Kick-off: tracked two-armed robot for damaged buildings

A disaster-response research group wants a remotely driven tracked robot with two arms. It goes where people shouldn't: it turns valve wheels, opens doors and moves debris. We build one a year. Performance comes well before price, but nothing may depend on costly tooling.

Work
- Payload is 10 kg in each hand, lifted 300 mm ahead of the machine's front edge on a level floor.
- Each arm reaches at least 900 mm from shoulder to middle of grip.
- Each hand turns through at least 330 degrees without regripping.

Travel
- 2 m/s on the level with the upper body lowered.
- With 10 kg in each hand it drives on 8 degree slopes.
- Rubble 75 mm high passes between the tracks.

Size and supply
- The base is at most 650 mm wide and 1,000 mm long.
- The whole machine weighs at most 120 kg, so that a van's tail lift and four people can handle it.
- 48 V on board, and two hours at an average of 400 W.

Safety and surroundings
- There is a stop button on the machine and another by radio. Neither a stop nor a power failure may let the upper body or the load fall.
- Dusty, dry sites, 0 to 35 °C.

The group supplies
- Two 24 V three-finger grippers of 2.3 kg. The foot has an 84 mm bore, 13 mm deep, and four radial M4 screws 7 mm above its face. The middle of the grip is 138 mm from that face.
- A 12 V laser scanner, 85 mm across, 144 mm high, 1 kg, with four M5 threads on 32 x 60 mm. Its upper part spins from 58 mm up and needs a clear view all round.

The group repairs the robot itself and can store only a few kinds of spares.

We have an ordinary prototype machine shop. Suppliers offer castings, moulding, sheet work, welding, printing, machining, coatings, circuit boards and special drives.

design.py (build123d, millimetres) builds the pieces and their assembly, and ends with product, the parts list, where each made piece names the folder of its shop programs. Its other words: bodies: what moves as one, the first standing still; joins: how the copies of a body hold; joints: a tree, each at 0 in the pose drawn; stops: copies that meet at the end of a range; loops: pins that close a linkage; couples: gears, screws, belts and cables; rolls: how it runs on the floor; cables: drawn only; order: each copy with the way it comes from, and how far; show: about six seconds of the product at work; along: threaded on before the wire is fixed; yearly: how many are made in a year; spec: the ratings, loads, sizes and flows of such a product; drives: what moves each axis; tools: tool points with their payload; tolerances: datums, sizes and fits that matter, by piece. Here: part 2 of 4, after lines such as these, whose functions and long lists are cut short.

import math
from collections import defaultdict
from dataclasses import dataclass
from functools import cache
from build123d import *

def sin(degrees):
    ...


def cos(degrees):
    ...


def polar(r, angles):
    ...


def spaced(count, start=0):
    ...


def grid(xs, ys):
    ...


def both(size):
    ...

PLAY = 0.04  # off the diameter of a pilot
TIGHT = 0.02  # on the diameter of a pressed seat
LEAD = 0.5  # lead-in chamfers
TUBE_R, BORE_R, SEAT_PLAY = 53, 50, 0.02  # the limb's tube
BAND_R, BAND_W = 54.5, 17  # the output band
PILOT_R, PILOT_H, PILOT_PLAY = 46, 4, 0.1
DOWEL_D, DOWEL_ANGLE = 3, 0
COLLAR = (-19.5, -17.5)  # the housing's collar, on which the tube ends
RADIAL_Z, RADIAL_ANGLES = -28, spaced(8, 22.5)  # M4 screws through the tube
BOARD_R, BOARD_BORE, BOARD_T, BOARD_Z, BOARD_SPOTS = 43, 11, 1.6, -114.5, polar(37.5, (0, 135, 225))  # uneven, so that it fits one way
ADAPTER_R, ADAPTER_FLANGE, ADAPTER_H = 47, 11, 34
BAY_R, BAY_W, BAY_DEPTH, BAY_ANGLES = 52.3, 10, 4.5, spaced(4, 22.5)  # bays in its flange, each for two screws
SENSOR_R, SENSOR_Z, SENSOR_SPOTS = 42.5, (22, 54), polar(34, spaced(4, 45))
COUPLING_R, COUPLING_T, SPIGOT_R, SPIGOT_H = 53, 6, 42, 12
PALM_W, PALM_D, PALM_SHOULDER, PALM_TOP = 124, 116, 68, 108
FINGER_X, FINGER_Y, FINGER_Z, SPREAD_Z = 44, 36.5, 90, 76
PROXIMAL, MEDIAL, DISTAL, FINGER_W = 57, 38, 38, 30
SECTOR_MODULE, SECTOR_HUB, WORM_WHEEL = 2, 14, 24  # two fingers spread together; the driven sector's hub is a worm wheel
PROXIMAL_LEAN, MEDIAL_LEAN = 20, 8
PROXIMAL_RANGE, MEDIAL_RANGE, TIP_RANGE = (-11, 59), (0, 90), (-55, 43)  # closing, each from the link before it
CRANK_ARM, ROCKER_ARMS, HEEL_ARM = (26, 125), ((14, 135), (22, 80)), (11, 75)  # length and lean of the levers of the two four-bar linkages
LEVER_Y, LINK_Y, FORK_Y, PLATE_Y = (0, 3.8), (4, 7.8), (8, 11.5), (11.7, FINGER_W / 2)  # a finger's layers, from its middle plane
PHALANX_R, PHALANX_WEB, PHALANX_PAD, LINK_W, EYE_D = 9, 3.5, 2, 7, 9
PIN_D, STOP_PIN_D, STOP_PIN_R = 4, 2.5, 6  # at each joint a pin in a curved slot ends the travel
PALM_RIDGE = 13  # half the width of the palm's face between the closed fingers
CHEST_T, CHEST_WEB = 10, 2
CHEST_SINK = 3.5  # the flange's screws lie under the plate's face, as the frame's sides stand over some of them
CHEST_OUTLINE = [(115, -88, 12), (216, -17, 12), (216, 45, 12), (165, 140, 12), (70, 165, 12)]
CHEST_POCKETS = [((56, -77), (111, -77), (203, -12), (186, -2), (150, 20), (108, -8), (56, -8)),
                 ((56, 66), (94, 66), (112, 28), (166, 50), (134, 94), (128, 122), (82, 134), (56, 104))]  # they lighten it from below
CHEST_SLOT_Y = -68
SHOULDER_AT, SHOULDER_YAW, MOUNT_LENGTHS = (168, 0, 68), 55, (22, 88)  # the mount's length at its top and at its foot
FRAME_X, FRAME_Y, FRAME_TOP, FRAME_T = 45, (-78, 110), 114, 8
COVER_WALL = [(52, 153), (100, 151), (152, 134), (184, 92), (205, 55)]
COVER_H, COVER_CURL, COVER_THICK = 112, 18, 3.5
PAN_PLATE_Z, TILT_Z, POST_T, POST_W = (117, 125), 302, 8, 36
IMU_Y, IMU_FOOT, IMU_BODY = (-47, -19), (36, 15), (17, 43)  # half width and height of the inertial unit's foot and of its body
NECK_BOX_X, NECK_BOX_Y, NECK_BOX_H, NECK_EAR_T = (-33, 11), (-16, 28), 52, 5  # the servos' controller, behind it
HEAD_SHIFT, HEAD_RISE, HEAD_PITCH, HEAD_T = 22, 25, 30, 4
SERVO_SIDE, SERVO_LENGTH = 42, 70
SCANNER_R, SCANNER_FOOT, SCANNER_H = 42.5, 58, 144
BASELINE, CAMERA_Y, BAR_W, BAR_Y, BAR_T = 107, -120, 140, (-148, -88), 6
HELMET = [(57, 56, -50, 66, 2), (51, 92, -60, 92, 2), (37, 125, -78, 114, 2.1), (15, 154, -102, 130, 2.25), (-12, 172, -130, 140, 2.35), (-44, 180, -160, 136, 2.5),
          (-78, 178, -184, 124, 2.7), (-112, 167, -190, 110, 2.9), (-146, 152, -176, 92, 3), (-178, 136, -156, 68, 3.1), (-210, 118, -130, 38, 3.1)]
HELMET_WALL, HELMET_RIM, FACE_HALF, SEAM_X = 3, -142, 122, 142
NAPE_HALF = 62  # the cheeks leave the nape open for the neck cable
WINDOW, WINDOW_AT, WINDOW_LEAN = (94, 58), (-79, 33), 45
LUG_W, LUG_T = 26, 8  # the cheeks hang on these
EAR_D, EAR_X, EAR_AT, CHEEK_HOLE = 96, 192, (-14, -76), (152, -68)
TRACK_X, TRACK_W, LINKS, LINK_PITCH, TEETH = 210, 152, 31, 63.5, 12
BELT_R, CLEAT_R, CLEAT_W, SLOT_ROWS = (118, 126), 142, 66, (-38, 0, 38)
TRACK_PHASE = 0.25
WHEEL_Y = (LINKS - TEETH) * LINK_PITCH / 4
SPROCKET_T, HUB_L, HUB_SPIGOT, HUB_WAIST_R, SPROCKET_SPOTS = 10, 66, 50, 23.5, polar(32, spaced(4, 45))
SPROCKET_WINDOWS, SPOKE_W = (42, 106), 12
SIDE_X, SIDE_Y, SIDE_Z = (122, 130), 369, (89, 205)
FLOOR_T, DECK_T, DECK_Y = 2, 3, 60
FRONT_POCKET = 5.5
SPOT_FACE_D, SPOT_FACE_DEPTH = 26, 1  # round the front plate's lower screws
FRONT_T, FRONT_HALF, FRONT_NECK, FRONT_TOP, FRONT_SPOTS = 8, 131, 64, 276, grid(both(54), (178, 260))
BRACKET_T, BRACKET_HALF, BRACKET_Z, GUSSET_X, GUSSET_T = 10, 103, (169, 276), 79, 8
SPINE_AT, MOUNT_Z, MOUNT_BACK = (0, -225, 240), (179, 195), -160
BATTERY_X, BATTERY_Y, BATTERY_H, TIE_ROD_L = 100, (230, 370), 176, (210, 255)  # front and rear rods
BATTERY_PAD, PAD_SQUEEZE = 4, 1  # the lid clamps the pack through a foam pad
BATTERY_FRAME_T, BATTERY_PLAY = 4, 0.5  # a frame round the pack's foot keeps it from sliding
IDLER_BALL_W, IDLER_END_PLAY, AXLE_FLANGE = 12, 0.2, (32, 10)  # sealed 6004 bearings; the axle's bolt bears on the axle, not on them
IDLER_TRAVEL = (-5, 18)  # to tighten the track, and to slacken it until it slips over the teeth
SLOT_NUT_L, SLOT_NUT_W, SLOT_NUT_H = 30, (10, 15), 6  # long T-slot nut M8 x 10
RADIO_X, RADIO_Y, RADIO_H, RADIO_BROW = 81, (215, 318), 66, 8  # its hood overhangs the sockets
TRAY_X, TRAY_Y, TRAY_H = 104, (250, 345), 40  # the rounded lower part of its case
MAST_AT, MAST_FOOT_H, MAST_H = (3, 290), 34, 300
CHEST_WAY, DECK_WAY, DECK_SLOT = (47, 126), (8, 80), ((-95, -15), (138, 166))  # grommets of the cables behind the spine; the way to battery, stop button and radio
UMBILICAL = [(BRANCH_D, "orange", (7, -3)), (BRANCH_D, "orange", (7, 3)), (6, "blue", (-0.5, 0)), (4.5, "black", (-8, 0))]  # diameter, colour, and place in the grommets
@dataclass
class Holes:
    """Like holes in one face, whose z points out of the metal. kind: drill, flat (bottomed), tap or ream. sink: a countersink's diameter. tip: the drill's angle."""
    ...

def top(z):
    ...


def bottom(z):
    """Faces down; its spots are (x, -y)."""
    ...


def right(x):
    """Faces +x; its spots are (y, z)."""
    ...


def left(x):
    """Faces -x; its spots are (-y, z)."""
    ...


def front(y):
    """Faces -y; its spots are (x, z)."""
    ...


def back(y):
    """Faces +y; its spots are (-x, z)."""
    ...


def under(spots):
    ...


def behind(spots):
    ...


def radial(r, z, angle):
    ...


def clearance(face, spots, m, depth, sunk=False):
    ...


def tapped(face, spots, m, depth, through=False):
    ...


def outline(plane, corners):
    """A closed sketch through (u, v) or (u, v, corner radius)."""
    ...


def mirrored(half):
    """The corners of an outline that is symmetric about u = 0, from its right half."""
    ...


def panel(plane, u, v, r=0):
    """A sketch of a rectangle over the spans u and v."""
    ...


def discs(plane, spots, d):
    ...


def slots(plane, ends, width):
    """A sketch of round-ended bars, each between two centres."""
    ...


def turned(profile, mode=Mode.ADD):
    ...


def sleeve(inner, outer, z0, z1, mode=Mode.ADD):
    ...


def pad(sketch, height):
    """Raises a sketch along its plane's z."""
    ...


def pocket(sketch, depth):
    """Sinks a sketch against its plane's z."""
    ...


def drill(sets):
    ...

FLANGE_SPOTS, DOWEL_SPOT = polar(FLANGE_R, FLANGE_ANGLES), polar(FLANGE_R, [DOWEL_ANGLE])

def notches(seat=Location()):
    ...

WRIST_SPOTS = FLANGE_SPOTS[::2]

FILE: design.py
WRIST_ADAPTER_HOLES = [clearance(top(ADAPTER_FLANGE), WRIST_SPOTS, 3, ADAPTER_FLANGE), Holes(top(ADAPTER_FLANGE), WRIST_SPOTS, 6, BAY_DEPTH, "flat"),
                       Holes(bottom(0), DOWEL_SPOT, DOWEL_D + 0.1, 4, through=False), clearance(bottom(SENSOR_Z[0] - 5), under(SENSOR_SPOTS), 5, 5)]
WRIST_ADAPTER_RADIALS = [Holes(radial(ADAPTER_R, ADAPTER_H - 7, a), [(0, 0)], 4, ADAPTER_R - SENSOR_R + 0.2) for a in spaced(8)]
WRIST_ADAPTER = [(PILOT_R, 0, LEAD), (BAND_R, 0), (BAND_R, ADAPTER_FLANGE, LEAD), (ADAPTER_R, ADAPTER_FLANGE), (ADAPTER_R, ADAPTER_H, 1), (SENSOR_R, ADAPTER_H, LEAD), (SENSOR_R, SENSOR_Z[0]),
                 (12, SENSOR_Z[0]), (12, SENSOR_Z[0] - 5), (44, SENSOR_Z[0] - 5), (44, PILOT_H + 0.3), (PILOT_R, PILOT_H + 0.3)]


@cache
def make_wrist_adapter():
    with BuildPart() as adapter:
        turned(WRIST_ADAPTER)
        with BuildSketch(top(ADAPTER_FLANGE)):
            for a in BAY_ANGLES:
                SlotArc(Edge.make_circle(BAY_R, start_angle=a - 16, end_angle=a + 16), BAY_W)
        extrude(amount=-BAY_DEPTH, mode=Mode.SUBTRACT)
        drill(WRIST_ADAPTER_HOLES + WRIST_ADAPTER_RADIALS)
    return adapter.part


SENSOR_HOLES = [tapped(bottom(SENSOR_Z[0]), under(SENSOR_SPOTS), 5, 9), tapped(top(SENSOR_Z[1]), SENSOR_SPOTS, 5, 9)]


@cache
def make_force_sensor():
    with BuildPart() as sensor:
        sleeve(11, SENSOR_R - PLAY / 2, *SENSOR_Z)
        drill(SENSOR_HOLES)
    return sensor.part


COUPLING_RADIALS = [tapped(radial(SPIGOT_R, COUPLING_T + 7, a), [(0, 0)], 4, 9) for a in spaced(4)]
HAND_COUPLING = [(20, 0), (COUPLING_R, 0, LEAD), (COUPLING_R, COUPLING_T, LEAD), (SPIGOT_R - PLAY / 2, COUPLING_T), (SPIGOT_R - PLAY / 2, COUPLING_T + SPIGOT_H, 1),
                 (27, COUPLING_T + SPIGOT_H), (27, 4), (20, 4)]
COUPLING_HOLES = [clearance(top(COUPLING_T), SENSOR_SPOTS, 5, COUPLING_T), Holes(top(COUPLING_T + SPIGOT_H), SENSOR_SPOTS, 10, SPIGOT_H, "flat")]


@cache
def make_hand_coupling():
    with BuildPart() as coupling:
        turned(HAND_COUPLING)
        drill(COUPLING_HOLES + COUPLING_RADIALS)
    return coupling.part


PALM_SEAT = 48  # its screws' heads lie on this radius
FINGER_FEET = {"thumb": Pos(FINGER_X, 0, FINGER_Z), "finger A": Pos(-FINGER_X, FINGER_Y, FINGER_Z) * Rot(0, 0, 180), "finger B": Pos(-FINGER_X, -FINGER_Y, FINGER_Z) * Rot(0, 0, 180)}


def screw_heads(face, spots, d):
    """The flush heads of a bought unit's own screws."""
    with BuildSketch(face, mode=Mode.PRIVATE) as marks:
        with Locations(*spots):
            Circle(d / 2 + 0.4)
            Circle(d / 2, mode=Mode.SUBTRACT)
            RegularPolygon(d / 4, 6)
    pocket(marks.sketch, 1)


def finger_lanes():
    """The palm slopes away under each finger, as its first phalanx lies when it is closed."""
    lean = PROXIMAL_RANGE[1] - PROXIMAL_LEAN
    for way, y0, y1 in ((1, -19, 19), (-1, 10, PALM_W / 2 - 4), (-1, 4 - PALM_W / 2, -10)):
        slope = [(way * (PALM_RIDGE - rise * sin(lean) / cos(lean)), PALM_TOP + rise) for rise in (5, -24)]
        pocket(outline(front(y0), [*slope, (way * 40, slope[1][1]), (way * 40, slope[0][1])]), y1 - y0)


@cache
def make_palm():
    with BuildPart() as palm:
        loft([panel(top(z), both(d / 2), both(w / 2), r) for z, d, w, r in ((0, 103, 103, 51), (14, 108, 112, 46), (34, PALM_D - 1, PALM_W - 2, 33), (PALM_SHOULDER, PALM_D, PALM_W, 24))])
        loft([panel(top(z), both(d / 2), both(w / 2), 5) for z, d, w in ((PALM_SHOULDER - 22, 64, 112), (PALM_SHOULDER - 6, 62, PALM_W + 10), (PALM_TOP - 14, 52, PALM_W + 10), (PALM_TOP, 46, PALM_W - 26))], ruled=True)
        drill([Holes(bottom(0), [(0, 0)], 2 * SPIGOT_R, SPIGOT_H + 1, "flat")])
        pocket(panel(bottom(SPIGOT_H), both(16), both(34), 8), PALM_TOP - SPIGOT_H - 8)  # room for its controller
        pocket(panel(top(PALM_TOP), (28, 70), both(19)), PALM_TOP - PALM_SHOULDER + 6)
        pocket(panel(top(PALM_TOP), (28, 53), both(13)), PALM_TOP - 30)
        pocket(panel(top(PALM_TOP), (-70, -24.5), both(PALM_W / 2 - 4)), PALM_TOP - PALM_SHOULDER + 6)
        pocket(panel(top(PALM_TOP), (-53, -24.5), both(52), 12), PALM_TOP - 30)
        finger_lanes()
        with Locations(*[(-24.5, y, SPREAD_Z) for y in both(FINGER_Y)]):  # the spread pivots
            Cylinder(4, 20, rotation=(0, -90, 0), align=(Align.CENTER, Align.CENTER, Align.MIN))
        pad(discs(right(24), [(0, SPREAD_Z)], 8), 20.5)
        for face in (front(-PALM_W / 2 - 5), back(PALM_W / 2 + 5)):
            screw_heads(face, grid(both(17), (PALM_TOP - 22,)), 7)
        for a in spaced(4):
            drill([clearance(radial(PALM_SEAT, 7, a), [(0, 0)], 4, 7), Holes(radial(PALM_SEAT + 20, 7, a), [(0, 0)], 8, 20, "flat")])
    return palm.part


@cache
def make_palm_pad():
    with BuildPart() as rubber:
        pad(panel(top(PALM_TOP), both(21), both(PALM_W / 2 - 16), 6), 3)
        finger_lanes()
    return rubber.part


def out(start, length, lean, aside=0):
    """In a finger's plane: so far from start at this lean, and then aside, toward the finger's back."""
    return start[0] + length * sin(lean) + aside * cos(lean), start[1] + length * cos(lean) - aside * sin(lean)


# A finger is drawn in the xz plane about its first pivot, with +x outward. Its motor turns the crank, which pushes the tip through lower link, rocker and upper link.
# The finger swings in as one; when an object stops a phalanx, the crank goes on and curls the next round it.
KNUCKLE = (0, 0)
MIDDLE = out(KNUCKLE, PROXIMAL, PROXIMAL_LEAN)
LAST = out(MIDDLE, MEDIAL, MEDIAL_LEAN)
CRANK_PIN, TIP_HEEL = out(KNUCKLE, *CRANK_ARM), out(LAST, *HEEL_ARM)
ROCKER_PINS = [out(MIDDLE, *arm) for arm in ROCKER_ARMS]
PROXIMAL_FACE, MEDIAL_FACE = (KNUCKLE, PROXIMAL_LEAN, (12, PROXIMAL - 15)), (MIDDLE, MEDIAL_LEAN, (13, MEDIAL - 11))  # pivot, lean, and the span that grips


def layer(sketch_at, y0, y1, mode=Mode.ADD):
    """The sketch between y0 and y1, and again on the other side."""
    for y, height in ((y1, y1 - y0), (-y0, y1 - y0)) if y0 else ((y1, 2 * y1),):
        extrude(sketch_at(front(y)), amount=height, mode=mode)


def pins(spots, half):
    layer(lambda face: discs(face, spots, PIN_D), 0, half)


def eyes(spots):
    layer(lambda face: discs(face, spots, PIN_D + 0.1), 0, FINGER_W, Mode.SUBTRACT)


def strip(start, lean, span, aside, y0, y1):
    layer(lambda face: outline(face, [out(start, along, lean, across) for along, across in zip((*span, *span[::-1]), (aside[0], aside[0], aside[1], aside[1]))]), y0, y1)


def stop_pin(pivot):
    layer(lambda face: discs(face, [out(pivot, STOP_PIN_R, 180)], STOP_PIN_D), FORK_Y[0], PLATE_Y[1])


def stop_slot(pivot, travel):
    def slot(face):
        with BuildSketch(face) as sketch:
            with Locations(pivot):
                SlotArc(Edge.make_circle(STOP_PIN_R, start_angle=270 - travel[1], end_angle=270 - travel[0]), STOP_PIN_D + 0.1)
        return sketch.sketch

    layer(slot, *FORK_Y, Mode.SUBTRACT)


def phalanx(start, lean, span, end, travel):
    """A channel that is open at its back: forked at its foot, with side plates round the next joint."""
    length, knee = math.dist(start, end), 2 * PHALANX_R + 2
    layer(lambda face: discs(face, [start], 2 * PHALANX_R), *FORK_Y)
    strip(start, lean, (0, span[1]), both(PHALANX_R), *FORK_Y)
    strip(start, lean, span, (-PHALANX_R, PHALANX_WEB - PHALANX_R), 0, FORK_Y[1])
    strip(start, lean, (knee, span[1]), both(PHALANX_R), FORK_Y[1], PLATE_Y[0])
    layer(lambda face: slots(face, [(out(start, knee, lean), end)], 2 * PHALANX_R), *PLATE_Y)
    pins([end], PLATE_Y[0])
    stop_pin(end)
    for face in (front(-PLATE_Y[1]), back(PLATE_Y[1])):
        screw_heads(face, [(x * face.x_dir.X, z) for x, z in (out(start, knee + 2, lean), out(start, length, lean))], 6)
    stop_slot(start, travel)
    eyes([start])


@cache
def make_knuckle():
    foot = SPREAD_Z - FINGER_Z - 8
    with BuildPart() as knuckle:
        layer(lambda face: outline(face, [(-15, foot), (16, foot), (28, -9), (28, 3, 5), (-7, 8, 6), (-15, -9)]), PLATE_Y[0], PLATE_Y[1] + 1)
        layer(lambda face: outline(face, [(-15, foot), (8, foot), (1.5, foot + 12), (-15, foot + 12)]), 0, PLATE_Y[0])
        pins([KNUCKLE], PLATE_Y[0])
        stop_pin(KNUCKLE)
        pocket(discs(left(-15), [(0, SPREAD_Z - FINGER_Z)], 8.1), 16)
    return knuckle.part


@cache
def make_finger_motor():
    """A worm gear motor: its worm drives the wheel on the crank."""
    with BuildPart() as motor:
        pad(discs(top(SPREAD_Z - FINGER_Z - 8), [(-4, 0)], 20), -32)
    return motor.part


@cache
def make_spread_sector(hub):
    pitch, base = math.degrees(math.pi * SECTOR_MODULE / FINGER_Y), FINGER_Y * cos(20)
    roll = lambda r: math.degrees(math.tan(math.acos(min(base / r, 1))) - math.acos(min(base / r, 1)))
    flank = [(r, 0.22 * pitch + roll(FINGER_Y) - roll(r)) for r in (FINGER_Y + SECTOR_MODULE * k for k in (-1.25, -0.5, 0.25, 1))]
    teeth = [polar(r, [(k + 0.25) * pitch + side * half])[0] for k in range(-2, 3) for side in both(1) for r, half in flank[::-side]]
    with BuildPart() as sector:
        pad(outline(right(0), [(0, -6), *teeth, (0, 6)]), 4)
        pad(discs(right(0), [(0, 0)], hub), 4)
        pocket(discs(right(4), [(0, 0)], 8.1), 4)
    return sector.part


@cache
def make_proximal():
    with BuildPart() as link:
        phalanx(*PROXIMAL_FACE, MIDDLE, PROXIMAL_RANGE)
    return link.part


@cache
def make_medial():
    with BuildPart() as link:
        phalanx(*MEDIAL_FACE, LAST, MEDIAL_RANGE)
    return link.part


@cache
def make_phalanx_pad(start, lean, span):
    with BuildPart() as rubber:
        strip(start, lean, span, (-PHALANX_R - PHALANX_PAD, -PHALANX_R), 0, FORK_Y[1])
    return rubber.part


@cache
def make_fingertip():
    x, z = LAST
    with BuildPart() as tip:
        layer(lambda face: outline(face, [(x - 6, z + 10), (x + 17, z + 10, 3), (x - 1, z + DISTAL, 2), (x - 6, z + DISTAL)]), 0, FINGER_W / 2)
        for y in (LEVER_Y, FORK_Y):
            strip(LAST, 0, (0, 11), both(6), *y)
        layer(lambda face: slots(face, [(LAST, TIP_HEEL)], EYE_D), *LEVER_Y)
        layer(lambda face: discs(face, [LAST], 2 * PHALANX_R), *FORK_Y)
        pins([TIP_HEEL], LINK_Y[1])
        stop_slot(LAST, TIP_RANGE)
        eyes([LAST])
    return tip.part


@cache
def make_finger_pad():
    with BuildPart() as rubber:
        pad(panel(left(LAST[0] - 6), both(FINGER_W / 2 - 1), (LAST[1] + 11, LAST[1] + DISTAL - 1), 3), 3)
    return rubber.part


@cache
def make_finger_crank():
    with BuildPart() as crank:
        layer(lambda face: discs(face, [KNUCKLE], 19), *LEVER_Y)  # its worm wheel; the teeth aren't drawn
        layer(lambda face: slots(face, [(KNUCKLE, CRANK_PIN)], EYE_D), *LEVER_Y)
        pins([CRANK_PIN], LINK_Y[1])
        eyes([KNUCKLE])
    return crank.part


@cache
def make_finger_link(*ends):
    with BuildPart() as link:
        layer(lambda face: slots(face, [ends], LINK_W), *LINK_Y)
        layer(lambda face: discs(face, ends, EYE_D), *LINK_Y)
        layer(lambda face: discs(face, [tuple((a + b) / 2 for a, b in zip(*ends))], LINK_W - 1), 0, LINK_Y[0])
        eyes(ends)
    return link.part


@cache
def make_rocker():
    with BuildPart() as rocker:
        layer(lambda face: slots(face, [(MIDDLE, ROCKER_PINS[0]), (MIDDLE, ROCKER_PINS[1]), ROCKER_PINS], EYE_D), *LEVER_Y)
        layer(lambda face: outline(face, [MIDDLE, *ROCKER_PINS]), *LEVER_Y)
        pins(ROCKER_PINS, LINK_Y[1])
        eyes([MIDDLE])
    return rocker.part


@cache
def make_plug():
    with BuildPart() as plug:
        pad(panel(top(0), both(8), both(5), 2), 18)
    return plug.part


SHOULDERS = {side: Pos(way * SHOULDER_AT[0], *SHOULDER_AT[1:]) * Rot(0, 0, yaw) * Rot(0, -90, 0) for side, way, yaw in (("right", -1, SHOULDER_YAW), ("left", 1, 180 - SHOULDER_YAW))}
MOUNT_FOOT = CHEST_T - SHOULDER_AT[2]  # the mount is drawn as its actuator is, with +x up
MOUNT_SPOTS = grid(both(42), (-45, -92))  # y and z of the screws in its foot


def in_plan(place, x, y, z):
    return tuple((place * Pos(x, y, z)).position)[:2]


FRAME_SPOTS = grid(both(FRAME_X - FRAME_T / 2), (FRAME_Y[0] + 22, FRAME_Y[1] - 22))
MOUNT_SCREWS = [clearance(bottom(0), under([in_plan(place, MOUNT_FOOT, y, z) for y, z in MOUNT_SPOTS]), 5, CHEST_T, sunk=True) for place in SHOULDERS.values()]
COVER_SPOTS = [(70, 145), (134, 135)]
COVER_SCREWS = [clearance(bottom(0), under(spots), 4, CHEST_T, sunk=True) for spots in (behind(COVER_SPOTS), COVER_SPOTS)]
HUB_SPOTS = grid(both(22), (86,))
HUB_SCREWS, *FRAME_SCREWS = [clearance(bottom(0), under(spots), 4, CHEST_T, sunk=True) for spots in (HUB_SPOTS, FRAME_SPOTS[:2], FRAME_SPOTS[2:])]
CHEST_PLATE_HOLES = [clearance(top(CHEST_T), FLANGE_SPOTS, 3, CHEST_T), Holes(top(CHEST_T), FLANGE_SPOTS, 6, CHEST_SINK, "flat"), Holes(bottom(0), DOWEL_SPOT, DOWEL_D + 0.1, 4, through=False),
                     HUB_SCREWS, *FRAME_SCREWS, *MOUNT_SCREWS, *COVER_SCREWS]


def cable_way(face, at, more=0):
    return slots(face, [((at[0] - 5, at[1]), (at[0] + 5, at[1]))], 18 + more)


@cache
def make_grommet():
    """Split, so that it closes round the four cables and grips them."""
    with BuildPart() as grommet:
        pad(cable_way(top(0), (0, 0)), -CHEST_T)
        pad(cable_way(top(0), (0, 0), 4), 2)
        drill([Holes(top(2), [spot], d, CHEST_T + 2) for d, _, spot in UMBILICAL])
    return grommet.part


@cache
def make_chest_plate():
    with BuildPart() as plate:
        pad(outline(top(0), mirrored(CHEST_OUTLINE)), CHEST_T)
        drill([Holes(bottom(0), [(0, 0)], 2 * PILOT_R, PILOT_H + 0.3, "flat", sink=2 * (PILOT_R + LEAD)), Holes(bottom(0), [(0, 0)], 46, CHEST_T)])
        pocket(slots(top(CHEST_T), [[(x, CHEST_SLOT_Y) for x in both(8)]], 14), CHEST_T)
        pocket(cable_way(top(CHEST_T), CHEST_WAY), CHEST_T)
        for way, corners in grid(both(1), CHEST_POCKETS):
            pocket(outline(bottom(0), [(way * x, -y, 9) for x, y in corners]), CHEST_T - CHEST_WEB)
        pocket(panel(bottom(0), both(30), (-155, -100), 9), CHEST_T - CHEST_WEB)
        drill(CHEST_PLATE_HOLES)
    return plate.part


JUNCTION_HOLES = [tapped(bottom(CHEST_T), under(HUB_SPOTS), 4, 8)]


@cache
def make_junction():
    with BuildPart() as box:
        pad(panel(top(CHEST_T), both(32), (62, 110), 3), 44)
        drill(JUNCTION_HOLES)
    return box.part


MOUNT_FLANK_SPOTS = [(-44, -60), (-44, -76)]  # x and z of the spare tapped holes in its flanks
MOUNT_HOLES = [tapped(left(MOUNT_FOOT), behind(MOUNT_SPOTS), 5, 12), tapped(front(-TUBE_R), MOUNT_FLANK_SPOTS, 4, 8), tapped(back(TUBE_R), behind(MOUNT_FLANK_SPOTS), 4, 8)]
MOUNT_RADIALS = [clearance(radial(TUBE_R, RADIAL_Z, a), [(0, 0)], 4, 3.3, sunk=True) for a in RADIAL_ANGLES]
MOUNT_RELIEFS = [Holes(radial(TUBE_R + 25, RADIAL_Z, a), [(0, 0)], 11.5, 24.55, through=False, tip=118) for a in RADIAL_ANGLES if cos(a) < 0]


@cache
def make_shoulder_mount():
    short, long = (COLLAR[0] - length for length in MOUNT_LENGTHS)
    with BuildPart() as mount:
        with BuildSketch(top(COLLAR[0])):
            Circle(TUBE_R)
            add(panel(Plane.XY, (MOUNT_FOOT, 0), both(TUBE_R)))
        extrude(amount=-MOUNT_LENGTHS[1])
        pocket(outline(front(-60), [(60, short + 4), (-34, long), (-34, long - 5), (60, long - 5)]), 120)
        drill([Holes(top(COLLAR[0]), [(0, 0)], 2 * BORE_R, MOUNT_LENGTHS[1], sink=2 * (BORE_R + LEAD)), *MOUNT_HOLES, *MOUNT_RADIALS, *MOUNT_RELIEFS])
        notches()
    return mount.part


def cover_section(z, curl, thick):
    points = [Vector(x, y) + (Vector(110, 40) - Vector(x, y)).normalized() * curl for x, y in COVER_WALL]
    inner = [p + (Vector(110, 40) - p).normalized() * thick for p in points]
    with BuildSketch(top(z)) as sketch:
        with BuildLine():
            Spline(*points), Spline(*inner), Line(points[0], inner[0]), Line(points[-1], inner[-1])
        make_face()
    return sketch.sketch


@cache
def make_left_shoulder_cover():
    with BuildPart() as cover:
        loft([cover_section(CHEST_T + COVER_H * k / 10, COVER_CURL * (k / 10) ** 6, COVER_THICK + 2 * (k / 10) ** 6) for k in range(11)])
        pad(discs(top(CHEST_T), COVER_SPOTS, 14), 12)
        pocket(discs(bottom(CHEST_T), under(COVER_SPOTS), 5), 8)
    return cover.part


@cache
def make_right_shoulder_cover():
    with BuildPart() as cover:
        add(mirror(make_left_shoulder_cover(), Plane.YZ, mode=Mode.PRIVATE))
    return cover.part


FRAME_H = FRAME_TOP - FRAME_T - CHEST_T
FRAME_SIDE_HOLES = [tapped(face, spots([(0, y) for _, y in FRAME_SPOTS[:2]]), 4, 10) for face, spots in ((top(FRAME_H), list), (bottom(0), under))]


@cache
def make_frame_side():
    with BuildPart() as side:
        pad(panel(right(-FRAME_T / 2), FRAME_Y, (0, FRAME_H)), FRAME_T)
        for span in ((FRAME_Y[0] + 10, sum(FRAME_Y) / 2 - 5), (sum(FRAME_Y) / 2 + 5, FRAME_Y[1] - 10)):
            pocket(panel(right(FRAME_T / 2), span, (14, FRAME_H - 14), 9), FRAME_T)
        drill(FRAME_SIDE_HOLES)
    return side.part


HORN_SPOTS = polar(10, spaced(4, 45))
FRAME_TOP_HOLES = [clearance(top(FRAME_TOP), FRAME_SPOTS, 4, FRAME_T, sunk=True), clearance(top(FRAME_TOP), polar(23, spaced(4, 45)), 3, FRAME_T, sunk=True)]

@cache
def make_frame_top():
    with BuildPart() as lid:
        pad(panel(top(FRAME_TOP - FRAME_T), both(FRAME_X), FRAME_Y), FRAME_T)
        pocket(discs(top(FRAME_TOP), [(0, 0)], 32), FRAME_T)
        for y in ((FRAME_Y[0] + 12, -36), (36, FRAME_Y[1] - 12)):
            pocket(panel(top(FRAME_TOP), both(30), y, 9), FRAME_T)
        drill(FRAME_TOP_HOLES)
    return lid.part


PAN_SERVO_HOLES = [tapped(top(FRAME_TOP - FRAME_T), polar(23, spaced(4, 45)), 3, 9)]
PAN_HORN_HOLES = [tapped(top(PAN_PLATE_Z[0]), HORN_SPOTS, 3, 10)]


@cache
def make_pan_servo():
    with BuildPart() as case:
        pad(discs(top(FRAME_TOP - FRAME_T), [(0, 0)], 54), -52)
        pocket(discs(top(FRAME_TOP - FRAME_T), [(0, 0)], 20.1), 14)
        drill(PAN_SERVO_HOLES)
    return case.part


@cache
def make_pan_horn():
    z = FRAME_TOP - FRAME_T
    with BuildPart() as horn:
        turned([(0, z - 13.9), (10, z - 13.9), (10, z + 0.1), (15, z + 0.1), (15, PAN_PLATE_Z[0]), (0, PAN_PLATE_Z[0])])
        drill(PAN_HORN_HOLES)
    return horn.part


NECK_X, POST_SPOTS = FRAME_X - POST_T, [(y, sum(PAN_PLATE_Z) / 2) for y in both(11)]
IMU_SPOTS, NECK_BOX_SPOTS = grid(both(27), (sum(IMU_Y) / 2,)), grid((NECK_BOX_X[1] + 6,), (NECK_BOX_Y[0] + 7, NECK_BOX_Y[1] - 7))
PAN_PLATE_HOLES = [clearance(top(PAN_PLATE_Z[1]), HORN_SPOTS, 3, 8, sunk=True), clearance(bottom(PAN_PLATE_Z[0]), under(IMU_SPOTS), 3, 8, sunk=True),
                   tapped(right(NECK_X), POST_SPOTS, 4, 10), tapped(top(PAN_PLATE_Z[1]), NECK_BOX_SPOTS, 3, 8, through=True)]


@cache
def make_pan_plate():
    with BuildPart() as plate:
        pad(panel(top(PAN_PLATE_Z[0]), both(NECK_X), (-48, 30), 5), PAN_PLATE_Z[1] - PAN_PLATE_Z[0])
        drill(PAN_PLATE_HOLES)
    return plate.part


IMU_HOLES = [tapped(bottom(PAN_PLATE_Z[1]), under(IMU_SPOTS), 3, 9)]


@cache
def make_inertial_unit():
    with BuildPart() as unit:
        pad(panel(top(PAN_PLATE_Z[1]), both(IMU_FOOT[0]), IMU_Y, 3), IMU_FOOT[1])
        chamfer(unit.edges().group_by(Axis.Z)[-1], 2)
        pad(panel(front(IMU_Y[1] - 2), both(IMU_BODY[0]), (PAN_PLATE_Z[1] + 5, PAN_PLATE_Z[1] + IMU_BODY[1]), 5), IMU_Y[1] - IMU_Y[0] - 4)
        screw_heads(top(PAN_PLATE_Z[1] + IMU_FOOT[1]), IMU_SPOTS, 6)
        drill(IMU_HOLES)
    return unit.part


NECK_BOX_HOLES = [clearance(top(PAN_PLATE_Z[1] + NECK_EAR_T), NECK_BOX_SPOTS, 3, NECK_EAR_T)]


@cache
def make_neck_controller():
    with BuildPart() as box:
        pad(panel(top(PAN_PLATE_Z[1]), NECK_BOX_X, NECK_BOX_Y, 4), NECK_BOX_H)
        chamfer(box.edges().group_by(Axis.Z)[-1], 3)
        pad(panel(top(PAN_PLATE_Z[1]), (0, NECK_BOX_X[1] + 12), NECK_BOX_Y, 4), NECK_EAR_T)
        drill(NECK_BOX_HOLES)
    return box.part


TILT_SPOTS = [(y, TILT_Z + z) for y, z in HORN_SPOTS]
NECK_POST_HOLES = [clearance(right(POST_T), POST_SPOTS, 4, POST_T), clearance(right(POST_T), TILT_SPOTS, 3, POST_T)]


@cache
def make_neck_post():
    with BuildPart() as post:
        pad(panel(right(0), both(POST_W / 2), (PAN_PLATE_Z[0], TILT_Z)), POST_T)
        pad(discs(right(0), [(0, TILT_Z)], POST_W), POST_T)
        drill(NECK_POST_HOLES)
    return post.part


TILT_SERVO_SPOTS = grid(both(26), both(14))
TILT_SERVO_HOLES = [tapped(top(SERVO_SIDE / 2), TILT_SERVO_SPOTS, 3, 7)]
TILT_HORN_HOLES = [tapped(right(NECK_X), HORN_SPOTS, 3, 6)]


@cache
def make_tilt_servo():
    with BuildPart() as case:
        pad(panel(right(-SERVO_LENGTH / 2), both(SERVO_SIDE / 2), both(SERVO_SIDE / 2), 3), SERVO_LENGTH)
        pocket(discs(right(SERVO_LENGTH / 2), [(0, 0)], 12.1), SERVO_LENGTH - 10)
        pocket(discs(right(SERVO_LENGTH / 2), [(0, 0)], 28.2), 7.1)
        drill(TILT_SERVO_HOLES)
    return case.part


@cache
def make_tilt_horn():
    with BuildPart() as horn:
        pad(discs(right(NECK_X), [(0, 0)], 12), 10.1 - SERVO_LENGTH / 2 - NECK_X)
        pad(discs(right(NECK_X), [(0, 0)], 28), SERVO_LENGTH / 2 - 7 - NECK_X)
        drill(TILT_HORN_HOLES)
    return horn.part


SCANNER_SPOTS, CROWN_SPOTS = grid(both(16), both(30)), grid(both(120), (-46, 34))
BAR_SPOTS, CAMERA_SPOTS = grid(both(14), (-96,)), [(x + dx, CAMERA_Y) for x in both(BASELINE / 2) for dx in both(10)]
BOX_AT, BOX_SPOTS, BOX_H = (90, -10), [(0, -28), (0, 28)], 84
HEAD_BOX_SPOTS = [(way * BOX_AT[0] + x, BOX_AT[1] + y) for way in both(1) for x, y in BOX_SPOTS]
HEAD_PLATE_HOLES = [clearance(bottom(-HEAD_T), under(SCANNER_SPOTS), 5, HEAD_T), clearance(top(0), CROWN_SPOTS + BAR_SPOTS, 4, HEAD_T),
                    clearance(top(0), [(x - HEAD_SHIFT, y) for x, y in TILT_SERVO_SPOTS] + HEAD_BOX_SPOTS, 3, HEAD_T, sunk=True)]


@cache
def make_head_plate():
    with BuildPart() as plate:
        pad(outline(top(-HEAD_T), mirrored([(40, -104, 6), (72, -92), (120, -84, 4), (130, -50), (130, 48, 12), (50, 62)])), HEAD_T)
        for way in both(1):
            pocket(panel(top(0), sorted((way * 58, way * 108)), (-28, 8), 9), HEAD_T)
        drill(HEAD_PLATE_HOLES)
    return plate.part


CAMERA_BAR_HOLES = [tapped(top(-HEAD_T), BAR_SPOTS, 4, BAR_T, through=True), clearance(top(-HEAD_T), CAMERA_SPOTS, 3, BAR_T, sunk=True),
                    Holes(top(-HEAD_T), grid(both(24), (-114, -127, -140)), 3, BAR_T)]


@cache
def make_camera_bar():
    with BuildPart() as bar:
        pad(panel(top(-HEAD_T - BAR_T), both(BAR_W / 2), BAR_Y, 3), BAR_T)
        drill(CAMERA_BAR_HOLES)
    return bar.part


CAMERA_HOLES = [tapped(top(0), [(x, 0) for x in both(10)], 3, 7)]


@cache
def make_camera():
    with BuildPart() as camera:
        pad(panel(top(-29), both(14.5), both(15), 2), 29)
        pad(discs(front(-15), [(0, -15)], 24), 8)
        pad(discs(front(-23), [(0, -15)], 29), 20)
        pocket(discs(front(-43), [(0, -15)], 22), 3)
        drill(CAMERA_HOLES)
    return camera.part


HEAD_BOX_HOLES = [tapped(top(0), BOX_SPOTS, 3, 7)]


@cache
def make_head_box():
    with BuildPart() as box:
        pad(panel(top(-BOX_H), both(20), both(42), 4), BOX_H)
        with Locations(*[(0, 0, z) for z in (-34, -50, -66)]):  # sockets
            add(extrude(panel(front(-42), both(8), both(6)), amount=-5, mode=Mode.PRIVATE), mode=Mode.SUBTRACT)
        drill(HEAD_BOX_HOLES)
    return box.part


SCANNER_HOLES = [tapped(bottom(0), under(SCANNER_SPOTS), 5, 10)]


@cache
def make_scanner_foot():
    with BuildPart() as foot:
        turned([(0, 0), (SCANNER_R, 0, 1), (SCANNER_R, SCANNER_FOOT - 1), (10.05, SCANNER_FOOT - 1), (10.05, 20), (0, 20)])
        drill(SCANNER_HOLES)
    return foot.part


@cache
def make_scanner_head():
    with BuildPart() as head:
        turned([(0, 20.1), (10, 20.1), (10, SCANNER_FOOT), (SCANNER_R, SCANNER_FOOT), (SCANNER_R, SCANNER_H, 2), (0, SCANNER_H)])
        pocket(slots(back(SCANNER_R), [((-10, 104), (10, 104))], 30), 6)
    return head.part


def helmet_section(z, half, nose, nape, fullness, inset):
    bend = lambda v: math.copysign(abs(v) ** (2 / fullness), v)
    points = [Vector((half - inset) * bend(cos(a)), (nose + nape) / 2 + ((nape - nose) / 2 - inset) * bend(sin(a)), z) for a in spaced(20, 9)]
    return Wire([Edge.make_spline(points, periodic=True, parameters=list(range(21)))])


@cache
def helmet(wall=0):
    """The helmet's body, or the room that a wall of this thickness leaves in it."""
    rows = []
    for before, row, after in zip(HELMET[:1] + HELMET, HELMET, HELMET[1:] + HELMET[-1:]):
        slope = math.degrees(math.atan2(before[0] - after[0], after[1] - before[1]))
        rows.append(helmet_section(row[0] - wall * (1 if row is HELMET[0] else cos(slope)) - (wall > 0) * (row is HELMET[-1]) * 5, *row[1:], wall * sin(slope)))
    return Solid.make_loft(rows)


def helmet_cuts():
    """The open face, the brow, and the rim, which lies level as the head stands."""
    pocket(outline(top(0), mirrored([(FACE_HALF, -220), (FACE_HALF, -20)])), 220)
    for way in both(1):
        pocket(outline(top(24), [(way * x, y) for x, y in ((66, -130), (76, -92), (FACE_HALF + 14, -60), (FACE_HALF + 14, -130))]), 24.5 + HEAD_T)
    split(bisect_by=Plane(Rot(-HEAD_PITCH, 0, 0) * Pos(0, 0, HELMET_RIM)), keep=Keep.TOP)


@cache
def make_crown():
    with BuildPart() as crown:
        add(helmet())
        add(helmet(HELMET_WALL), mode=Mode.SUBTRACT)
        helmet_cuts()
        extrude(panel(top(-28), both(SEAM_X), both(200)), amount=100, mode=Mode.INTERSECT)
        pocket(discs(top(70), [(0, 0)], 2 * SCANNER_R + 3), 40)
        pocket(panel(Plane(Pos(0, *WINDOW_AT) * Rot(WINDOW_LEAN, 0, 0)).offset(15), both(WINDOW[0] / 2), both(WINDOW[1] / 2), 18), 36)  # the window on the scanner's foot, square to the shell
        with BuildPart(mode=Mode.PRIVATE) as bosses:
            pad(discs(top(0), CROWN_SPOTS, 12), 50)
            add(helmet(HELMET_WALL / 2), mode=Mode.INTERSECT)
        add(bosses.part)
        pocket(discs(bottom(0), under(CROWN_SPOTS), 5), 10)
        pocket(discs(top(60), grid(both(SEAM_X - 7), (-22,)), 7), 60)
    return crown.part


@cache
def make_left_cheek():
    with BuildPart() as cheek:
        add(helmet())
        with BuildPart(mode=Mode.PRIVATE) as ear:
            loft([discs(right(x), [EAR_AT], d) for x, d in ((150, EAR_D + 14), (EAR_X - 4, EAR_D), (EAR_X, EAR_D - 14))], ruled=True)
            pocket(panel(Plane(Pos(EAR_X, *EAR_AT) * Rot(-HEAD_PITCH, 0, 0) * right(0).location), both(EAR_D), both(3)), 7)
        add(ear.part)
        add(helmet(HELMET_WALL), mode=Mode.SUBTRACT)
        pocket(discs(right(EAR_X - 10), [EAR_AT], EAR_D - 10), 40)
        helmet_cuts()
        pocket(outline(front(-220), [(-200, -220), (NAPE_HALF, -220), (NAPE_HALF, -28.6), (SEAM_X + 0.6, -28.6), (SEAM_X + 0.6, 80), (-200, 80)]), 440)
        with BuildPart(mode=Mode.PRIVATE) as lugs:
            for x, y in CROWN_SPOTS[2:]:
                pad(outline(front(y + LUG_W / 2), [(x - 8, -HEAD_T), (190, -HEAD_T), (190, -44), (x + 8, -HEAD_T - LUG_T), (x - 8, -HEAD_T - LUG_T)]), LUG_W)
            add(helmet(HELMET_WALL / 2), mode=Mode.INTERSECT)
        add(lugs.part)
        drill([clearance(top(-HEAD_T), CROWN_SPOTS[2:], 4, LUG_T), Holes(top(20), [CHEEK_HOLE], 5, 55)])
    return cheek.part


@cache
def make_right_cheek():
    with BuildPart() as cheek:
        add(mirror(make_left_cheek(), Plane.YZ, mode=Mode.PRIVATE))
    return cheek.part


AXLE_Z = CLEAT_R
WHEEL_FACE = TRACK_X - HUB_L / 2 - SPROCKET_T - SIDE_X[1]  # from the side plate to the hub's end


@cache
def make_track():
    """Drawn about its middle, with its outer edge at +x."""
    pitch_r, run = TEETH * LINK_PITCH / (2 * math.pi), 2 * WHEEL_Y

    def link(s):
        """At the length s along the pitch line, with its origin on the line between the wheels' centres: y along the belt, z outward."""
        half, s = divmod(s, run + math.pi * pitch_r)
        at = Pos(0, s - WHEEL_Y, 0) if s <= run else Pos(0, WHEEL_Y, 0) * Rot(-math.degrees((s - run) / pitch_r), 0, 0)
        return Rot(180 * half, 0, 0) * at

    edge = TRACK_W / 2
    with BuildPart() as cleat:
        pad(outline(right(edge - CLEAT_W), [(-8, BELT_R[1] - 2), (8, BELT_R[1] - 2), (3, CLEAT_R), (-3, CLEAT_R)]), CLEAT_W)
        pad(outline(right(edge - CLEAT_W / 2 - 8), [(-15, BELT_R[1] - 2), (15, BELT_R[1] - 2), (9, CLEAT_R), (-9, CLEAT_R)]), 7)
        pad(outline(right(-edge), [(-8, BELT_R[1] - 2), (8, BELT_R[1] - 2), (4, BELT_R[1] + 3), (-4, BELT_R[1] + 3)]), TRACK_W - CLEAT_W)
        extrude(outline(front(20), [(-edge, 100), (edge, 100), (edge, CLEAT_R - 12), (edge - 12, CLEAT_R), (edge - CLEAT_W + 4, CLEAT_R), (edge - CLEAT_W, CLEAT_R - 8), (-edge, CLEAT_R - 8)]), amount=40, mode=Mode.INTERSECT)
    with BuildPart() as windows:
        for x in SLOT_ROWS:
            pad(panel(top(BELT_R[0] - 4), (x - 5.5, x + 5.5), both(10)), 18)
    with BuildPart() as track:
        pad(slots(right(-edge), [((-WHEEL_Y, 0), (WHEEL_Y, 0))], 2 * BELT_R[1]), TRACK_W)
        pocket(slots(right(edge), [((-WHEEL_Y, 0), (WHEEL_Y, 0))], 2 * BELT_R[0]), TRACK_W)
        with Locations(*[link((k + TRACK_PHASE + 0.5) * LINK_PITCH) for k in range(LINKS)]):
            add(cleat.part)
        with Locations(*[link((k + TRACK_PHASE) * LINK_PITCH) for k in range(LINKS)]):
            add(windows.part, mode=Mode.SUBTRACT)
    return track.part


SPROCKET_HOLES = [clearance(top(SPROCKET_T), SPROCKET_SPOTS, 5, SPROCKET_T)]


@cache
def make_sprocket():
    with BuildPart() as sprocket:
        with BuildSketch() as disc:
            Circle(BELT_R[0] - 0.1)
            with PolarLocations(0, TEETH):
                Polygon((BELT_R[0] - 2, -8.5), (BELT_R[1] - 2, -4.5), (BELT_R[1] - 2, 4.5), (BELT_R[0] - 2, 8.5), align=None)
            Circle(HUB_SPIGOT / 2, mode=Mode.SUBTRACT)
            with BuildSketch(mode=Mode.SUBTRACT) as windows:
                Circle(SPROCKET_WINDOWS[1])
                Circle(SPROCKET_WINDOWS[0], mode=Mode.SUBTRACT)
                for a in spaced(6, 30)[:3]:
                    Rectangle(2 * BELT_R[0], SPOKE_W, rotation=a, mode=Mode.SUBTRACT)
                fillet(windows.vertices(), 8)
        extrude(amount=SPROCKET_T)
        drill(SPROCKET_HOLES)
    return sprocket.part


HUB_END = HUB_L + 2 * SPROCKET_T
HUB_HOLES = [tapped(face, SPROCKET_SPOTS, 5, 10, through=True) for face in (bottom(SPROCKET_T), top(SPROCKET_T + HUB_L))]
HUB_SKIN = [(HUB_SPIGOT / 2 - 0.05, 0, LEAD), (HUB_SPIGOT / 2 - 0.05, SPROCKET_T), (39, SPROCKET_T), (39, SPROCKET_T + 10), (HUB_WAIST_R, SPROCKET_T + 10), (HUB_WAIST_R, HUB_L), (39, HUB_L), (39, SPROCKET_T + HUB_L),
            (HUB_SPIGOT / 2 - 0.05, SPROCKET_T + HUB_L), (HUB_SPIGOT / 2 - 0.05, HUB_END, LEAD)]
IDLER_SEAT = 21 - TIGHT / 2  # for 6004 bearings
IDLER_HUB = [(IDLER_SEAT, 0, LEAD), *HUB_SKIN, (IDLER_SEAT, HUB_END, LEAD), (IDLER_SEAT, HUB_END - IDLER_BALL_W), (19, HUB_END - IDLER_BALL_W), (19, IDLER_BALL_W), (IDLER_SEAT, IDLER_BALL_W)]
DRIVE_HUB = [(10, 0, LEAD), *HUB_SKIN, (19, HUB_END), (19, 50), (10, 50)]
KEY_W, KEY_TOP = 6, 12.8  # DIN 6885


@cache
def make_idler_hub():
    with BuildPart() as hub:
        turned(IDLER_HUB)
        drill(HUB_HOLES)
    return hub.part


@cache
def make_drive_hub():
    with BuildPart() as hub:
        turned(DRIVE_HUB)
        pocket(panel(top(50), (0, KEY_TOP), both(KEY_W / 2)), 50)
        drill(HUB_HOLES)
    return hub.part


AXLE_R, AXLE_BORE, AXLE_END = 10 - TIGHT / 4, 8.5, WHEEL_FACE + HUB_END + IDLER_END_PLAY
IDLER_AXLE = [(AXLE_BORE / 2, 0), (AXLE_FLANGE[0], 0, LEAD), (*AXLE_FLANGE, LEAD), (13, AXLE_FLANGE[1], 2), (13, WHEEL_FACE), (AXLE_R, WHEEL_FACE), (AXLE_R, AXLE_END, LEAD), (AXLE_BORE / 2, AXLE_END)]


@cache
def make_idler_axle():
    with BuildPart() as axle:
        turned(IDLER_AXLE)
    return axle.part


SLOT_NUT_HOLES = [tapped(top(SLOT_NUT_H), [(0, 0)], 8, 2 * SLOT_NUT_H, through=True)]


@cache
def make_slot_nut():
    """z = 0 is the side plate's inner face."""
    with BuildPart() as nut:
        pad(panel(top(0), both(SLOT_NUT_L / 2), both(SLOT_NUT_W[0] / 2 - 0.15)), SLOT_NUT_H)
        pad(panel(top(0), both(SLOT_NUT_L / 2), both(SLOT_NUT_W[1] / 2)), -SLOT_NUT_H)
        drill(SLOT_NUT_HOLES)
    return nut.part


TENSIONER_HOLES = [tapped(bottom(0), [(0, y) for y in both(14)], 5, 10), tapped(right(8), [(0, 7)], 8, 16, through=True)]


@cache
def make_tensioner():
    with BuildPart() as block:
        pad(panel(top(0), both(8), both(21)), 15)
        drill(TENSIONER_HOLES)
    return block.part


MOTOR_SPOTS, MOTOR_HOLE = polar(33, spaced(4, 45)), 50.4  # a laser-cut hole for the gear motor's 50 mm pilot
TRACK_MOTOR_HOLES = [tapped(top(SIDE_X[0] - SIDE_X[1]), MOTOR_SPOTS, 6, 11)]
TRACK_SHAFT_HOLES = [tapped(top(WHEEL_FACE + 49.8), [(0, 0)], 8, 16)]


@cache
def make_track_motor():
    """z = 0 is the side plate's outer face."""
    z = SIDE_X[0] - SIDE_X[1]
    with BuildPart() as motor:
        turned([(0, z - 116), (42, z - 116, 2), (42, z - 88), (36, z - 88), (36, z - 48), (40, z - 48), (40, z), (25 - PLAY, z), (25 - PLAY, -1), (13.05, -1), (13.05, z - 36), (0, z - 36)])
        drill(TRACK_MOTOR_HOLES)
    return motor.part


@cache
def make_track_shaft():
    z = SIDE_X[0] - SIDE_X[1] - 35.9
    with BuildPart() as shaft:
        turned([(0, z), (13, z), (13, WHEEL_FACE), (10 - PLAY / 2, WHEEL_FACE), (10 - PLAY / 2, WHEEL_FACE + 49.8, LEAD), (0, WHEEL_FACE + 49.8)])
        pad(panel(top(WHEEL_FACE + 4), (8, KEY_TOP - 0.3), both(KEY_W / 2 - PLAY)), 40)
        drill(TRACK_SHAFT_HOLES)
    return shaft.part


SIDE_T = SIDE_X[1] - SIDE_X[0]
MOUNT_SIDE_SPOTS = [(y, sum(MOUNT_Z) / 2) for y in (-345, SPINE_AT[1] - 20, MOUNT_BACK - 15)]
POD_SPOTS, TENSIONER_Y = grid(both(133), (105, 190)), -WHEEL_Y + 62
SIDE_POCKETS, SIDE_WEB = [((-222, -152), (104, 174)), ((152, 254), (106, 188))], 2  # beyond the pods the plate stays shut
FLOOR_YS, DECK_YS, REAR_ZS = (-340, -115, 115, 340), (80, 200, 350), (105, 190)
SIDE_PLATE_HOLES = [clearance(right(SIDE_T / 2), MOUNT_SIDE_SPOTS + [(TENSIONER_Y, AXLE_Z + z) for z in both(14)], 5, SIDE_T), tapped(right(SIDE_T / 2), POD_SPOTS, 5, SIDE_T, through=True),
                    clearance(right(SIDE_T / 2), [(WHEEL_Y + y, AXLE_Z + z) for y, z in MOTOR_SPOTS], 6, SIDE_T)]
SIDE_PLATE_EDGES = [tapped(bottom(SIDE_Z[0]), [(0, y) for y in FLOOR_YS], 4, 9), tapped(top(SIDE_Z[1]), [(0, y) for y in DECK_YS], 4, 9), tapped(back(SIDE_Y), [(0, z) for z in REAR_ZS], 4, 9)]


@cache
def make_side_plate():
    with BuildPart() as side:
        pad(panel(right(-SIDE_T / 2), both(SIDE_Y), SIDE_Z), SIDE_T)
        face = right(SIDE_T / 2)
        pocket(discs(face, [(WHEEL_Y, AXLE_Z)], MOTOR_HOLE), SIDE_T)
        ends = [travel + end - WHEEL_Y for travel, end in zip(IDLER_TRAVEL, both(SLOT_NUT_L / 2 + 1))]
        pocket(panel(face, ends, [AXLE_Z + z for z in both(SLOT_NUT_W[0] / 2 + 0.1)], 1), SIDE_T)
        for span in ((-128, -6), (6, 128)):  # windows, which the pod covers
            pocket(panel(face, span, (106, 188), 12), SIDE_T)
        for span, z in SIDE_POCKETS:
            pocket(panel(face, span, z, 12), SIDE_T - SIDE_WEB)
        drill(SIDE_PLATE_HOLES + SIDE_PLATE_EDGES)
    return side.part


FRONT_PLATE_HOLES = [clearance(front(-SIDE_Y - thick), spots, 8, thick, sunk=True) for spots, thick in ((FRONT_SPOTS[::2], FRONT_T - SPOT_FACE_DEPTH), (FRONT_SPOTS[1::2], FRONT_T))]
SPOT_FACES = Holes(front(-SIDE_Y - FRONT_T), FRONT_SPOTS[::2], SPOT_FACE_D, SPOT_FACE_DEPTH, "flat")


@cache
def make_front_plate():
    with BuildPart() as plate:
        pad(outline(front(-SIDE_Y), mirrored([(FRONT_HALF, SIDE_Z[0]), (FRONT_HALF, SIDE_Z[1]), (FRONT_NECK + 26, SIDE_Z[1], 9), (FRONT_NECK + 2, SIDE_Z[1] + 24, 9), (FRONT_NECK + 2, FRONT_TOP, 3)])), FRONT_T)
        pocket(panel(back(-SIDE_Y), both(112), (SIDE_Z[0] + 8, BRACKET_Z[0] - 4), 9), FRONT_POCKET)
        drill([SPOT_FACES, *FRONT_PLATE_HOLES])
    return plate.part


BRACKET_SPOTS = grid(both(GUSSET_X), (sum(MOUNT_Z) / 2, 257))
BRACKET_BACK = -SIDE_Y + BRACKET_T
FRONT_BRACKET_HOLES = [tapped(front(-SIDE_Y), FRONT_SPOTS, 8, BRACKET_T, through=True), clearance(front(-SIDE_Y), BRACKET_SPOTS, 5, BRACKET_T, sunk=True)]


@cache
def make_front_bracket():
    with BuildPart() as bracket:
        pad(panel(front(BRACKET_BACK), both(BRACKET_HALF), BRACKET_Z, 3), BRACKET_T)
        pocket(panel(front(-SIDE_Y), both(42), (MOUNT_Z[1] + 4, BRACKET_Z[1] - 14), 9), BRACKET_T)  # behind the front plate
        drill(FRONT_BRACKET_HOLES)
    return bracket.part


GUSSET_YS = (BRACKET_BACK + 14, BRACKET_BACK + 50)
GUSSET_HOLES = [tapped(front(BRACKET_BACK), [(0, 257)], 5, 11), tapped(bottom(MOUNT_Z[1]), [(0, -y) for y in GUSSET_YS], 5, 11)]


@cache
def make_gusset():
    y = BRACKET_BACK
    with BuildPart() as gusset:
        pad(outline(right(-GUSSET_T / 2), [(y, MOUNT_Z[1]), (y + 70, MOUNT_Z[1]), (y + 70, MOUNT_Z[1] + 16), (y + 20, 268), (y, 268)]), GUSSET_T)
        drill(GUSSET_HOLES)
    return gusset.part


SPINE_MOUNT_HOLES = [clearance(top(MOUNT_Z[1]), grid(both(GUSSET_X), GUSSET_YS), 5, MOUNT_Z[1] - MOUNT_Z[0])]
SPINE_MOUNT_EDGES = [tapped(right(SIDE_X[0]), MOUNT_SIDE_SPOTS, 5, 11), tapped(left(-SIDE_X[0]), behind(MOUNT_SIDE_SPOTS), 5, 11), tapped(front(BRACKET_BACK), BRACKET_SPOTS[::2], 5, 8),
                     *[clearance(Plane(Pos(SPINE_AT) * radial(TUBE_R, RADIAL_Z, a).location), [(0, 0)], 4, 3.3, sunk=True) for a in RADIAL_ANGLES]]


@cache
def make_spine_mount():
    rim = top(SPINE_AT[2] + COLLAR[0])
    with BuildPart() as mount:
        pad(panel(top(MOUNT_Z[0]), both(SIDE_X[0]), (BRACKET_BACK, MOUNT_BACK)), MOUNT_Z[1] - MOUNT_Z[0])
        pad(discs(rim, [SPINE_AT[:2]], 2 * TUBE_R), MOUNT_Z[1] - rim.origin.Z)
        for way in both(1):  # cable ways, and windows beside the gussets
            pocket(panel(top(MOUNT_Z[1]), sorted((way * 64, way * 104)), (SPINE_AT[1] - 37, MOUNT_BACK - 12), 9), MOUNT_Z[1] - MOUNT_Z[0])
            pocket(panel(top(MOUNT_Z[1]), sorted((way * 86, way * 106)), (BRACKET_BACK + 10, SPINE_AT[1] - 49), 9), MOUNT_Z[1] - MOUNT_Z[0])
        pocket(panel(top(MOUNT_Z[1]), both(64), (BRACKET_BACK + 10, SPINE_AT[1] - TUBE_R - 10), 9), MOUNT_Z[1] - MOUNT_Z[0])
        drill([Holes(rim, [SPINE_AT[:2]], 2 * BORE_R, rim.origin.Z - MOUNT_Z[0], sink=2 * (BORE_R + LEAD)), *SPINE_MOUNT_HOLES, *SPINE_MOUNT_EDGES])
        notches(Pos(SPINE_AT))
    return mount.part


# What lies on the floor: place, size, and the x of its two screws
UNITS = {"Computer": ([(-60, 0), (60, 0)], (108, 112, 50), 40), "Track controller": ([(-45, 114)], (140, 100, 32), 55), "Converter": ([(68, -110)], (72, 60, 154), 22),
         "Contactor": ([(72, 215)], (56, 56, 62), 18), "Safety relay": ([(90, 118)], (45, 100, 75), 14), "Base junction": ([(-60, -125)], (64, 48, 30), 22)}
POWER_BOARD_AT, POWER_BOARD_SIZE, POWER_BOARD_SPOTS, STANDOFF_H = (-62, 214), (110, 80), grid(both(50), both(35)), 8  # under the deck, where nothing falls on it
DRAIN_D, DRAIN_SPOTS = 6, grid(both(110), (-200, 355))
UNIT_SPOTS = [(x + dx, y) for places, _, half in UNITS.values() for x, y in places for dx in both(half)]
FLOOR_SPOTS = grid(both(sum(SIDE_X) / 2), FLOOR_YS)
STANDOFF_SPOTS = [(POWER_BOARD_AT[0] + x, POWER_BOARD_AT[1] + y) for x, y in POWER_BOARD_SPOTS]


def unit_holes(name):
    return [tapped(bottom(0), [(x, 0) for x in both(UNITS[name][2])], 4, 8)]


@cache
def make_unit(name):
    w, d, h = UNITS[name][1]
    with BuildPart() as unit:
        pad(panel(top(0), both(w / 2), both(d / 2), 4), h)
        drill(unit_holes(name))
    return unit.part


@cache
def make_power_board():
    with BuildPart() as board:
        pad(panel(top(0), both(POWER_BOARD_SIZE[0] / 2), both(POWER_BOARD_SIZE[1] / 2)), BOARD_T)
        drill([Holes(top(BOARD_T), POWER_BOARD_SPOTS, 3.2, BOARD_T)])
    return board.part


FLOOR_HOLES = [Holes(top(FLOOR_T), STANDOFF_SPOTS, 4.2, FLOOR_T)]


@cache
def make_floor():
    with BuildPart() as floor:
        pad(panel(top(0), both(SIDE_X[1]), (-SIDE_Y - FRONT_T, SIDE_Y + DECK_T), 2), FLOOR_T)
        drill([clearance(top(FLOOR_T), FLOOR_SPOTS + UNIT_SPOTS, 4, FLOOR_T), Holes(top(FLOOR_T), DRAIN_SPOTS, DRAIN_D, FLOOR_T), *FLOOR_HOLES])
    return floor.part


REAR_SPOTS = grid(both(sum(SIDE_X) / 2), REAR_ZS)


@cache
def make_rear_plate():
    with BuildPart() as plate:
        pad(panel(top(0), both(SIDE_X[1] + 2), SIDE_Z, 2), DECK_T)
        pocket(slots(top(DECK_T), [((x, 115), (x, 180)) for x in range(-90, 91, 20)], 6), DECK_T)  # vents
        drill([clearance(top(DECK_T), REAR_SPOTS, 4, DECK_T)])
    return plate.part


DECK_SPOTS, ROD_SPOTS = grid(both(sum(SIDE_X) / 2), DECK_YS), grid(both(BATTERY_X + 7), (BATTERY_Y[0] + 12, BATTERY_Y[1] - 9))
DECK_HOLES = [clearance(top(DECK_T), DECK_SPOTS, 4, DECK_T), clearance(top(DECK_T), ROD_SPOTS, 6, DECK_T)]


@cache
def make_slot_grommet():
    """It lines the deck's slot, so that the battery's cores can't chafe"""
    rim = lambda z, by: panel(top(z), *[(a - by, b + by) for a, b in DECK_SLOT], 10 + by)
    with BuildPart() as grommet:
        pad(rim(DECK_T, 0), -DECK_T - 1.5)
        pad(rim(DECK_T, 3), 1.5)
        pocket(rim(DECK_T + 1.5, -1.5), DECK_T + 3)
    return grommet.part


@cache
def make_deck():
    with BuildPart() as deck:
        pad(panel(top(0), both(SIDE_X[1]), (DECK_Y, SIDE_Y + DECK_T), 2), DECK_T)
        pocket(panel(top(DECK_T), *DECK_SLOT, 10), DECK_T)
        pocket(cable_way(top(DECK_T), DECK_WAY), DECK_T)
        pocket(panel(top(DECK_T), both(BATTERY_X - 25), (BATTERY_Y[0] + 30, BATTERY_Y[1] - 25), 12), DECK_T)  # the battery covers it
        drill(DECK_HOLES)
    return deck.part


@cache
def make_battery():
    with BuildPart() as battery:
        pad(panel(top(0), both(BATTERY_X), BATTERY_Y, 4), BATTERY_H - BATTERY_PAD + PAD_SQUEEZE)
        pad(discs(back(BATTERY_Y[1]), grid(both(60), (60,)), 24), 6)  # main switch and charging socket
    return battery.part


@cache
def make_battery_pad():
    with BuildPart() as rubber:
        pad(panel(top(BATTERY_H - BATTERY_PAD), both(BATTERY_X), BATTERY_Y, 4), BATTERY_PAD)
    return rubber.part


@cache
def make_battery_frame():
    grown = lambda span, by: (span[0] - by, span[1] + by)
    with BuildPart() as frame:
        pad(panel(top(0), both(BATTERY_X + 15), grown(BATTERY_Y, 8), 6), BATTERY_FRAME_T)
        pocket(panel(top(BATTERY_FRAME_T), both(BATTERY_X + BATTERY_PLAY), grown(BATTERY_Y, BATTERY_PLAY), 4), BATTERY_FRAME_T)
        drill([clearance(top(BATTERY_FRAME_T), ROD_SPOTS, 6, BATTERY_FRAME_T)])
    return frame.part


RADIO_SPOTS, STOP_AT = grid((-70, 64), (260,)), (0, 390)
LID_HOLES = [clearance(bottom(0), under(RADIO_SPOTS), 3, DECK_T, sunk=True)]


@cache
def make_battery_lid():
    with BuildPart() as lid:
        pad(outline(top(0), mirrored([(BATTERY_X + 16, BATTERY_Y[0] - 10, 4), (BATTERY_X + 16, BATTERY_Y[1] + 6, 4), (34, BATTERY_Y[1] + 6, 4), (24, STOP_AT[1] + 22, 4)])), DECK_T)
        pocket(panel(top(DECK_T), both(50), (TRAY_Y[0] - 5, TRAY_Y[1] - 15), 12), DECK_T)  # the radio covers it
        drill([clearance(top(DECK_T), ROD_SPOTS, 6, DECK_T), Holes(top(DECK_T), [STOP_AT], 22.3, DECK_T), *LID_HOLES])
    return lid.part


RADIO_HOLES = [tapped(bottom(0), under(RADIO_SPOTS), 3, 7), tapped(top(RADIO_H), [MAST_AT], 8, 10)]
RADIO_FACE = RADIO_Y[0] + RADIO_BROW


@cache
def make_radio():
    with BuildPart() as radio:
        pad(panel(top(0), both(RADIO_X), RADIO_Y, 16), RADIO_H)
        fillet(radio.edges().group_by(Axis.Z)[-1], 9)
        with BuildPart(mode=Mode.PRIVATE) as tray:
            pad(panel(top(0), both(TRAY_X), TRAY_Y, 26), TRAY_H)
            fillet(tray.edges().group_by(Axis.Z)[-1], 14)
        add(tray.part)
        pocket(panel(front(RADIO_Y[0]), both(RADIO_X - 5), (8, RADIO_H - 10), 5), RADIO_BROW)
        screw_heads(front(RADIO_FACE), grid((-68, 12, 50), (18,)), 6)
        drill(RADIO_HOLES)
    return radio.part
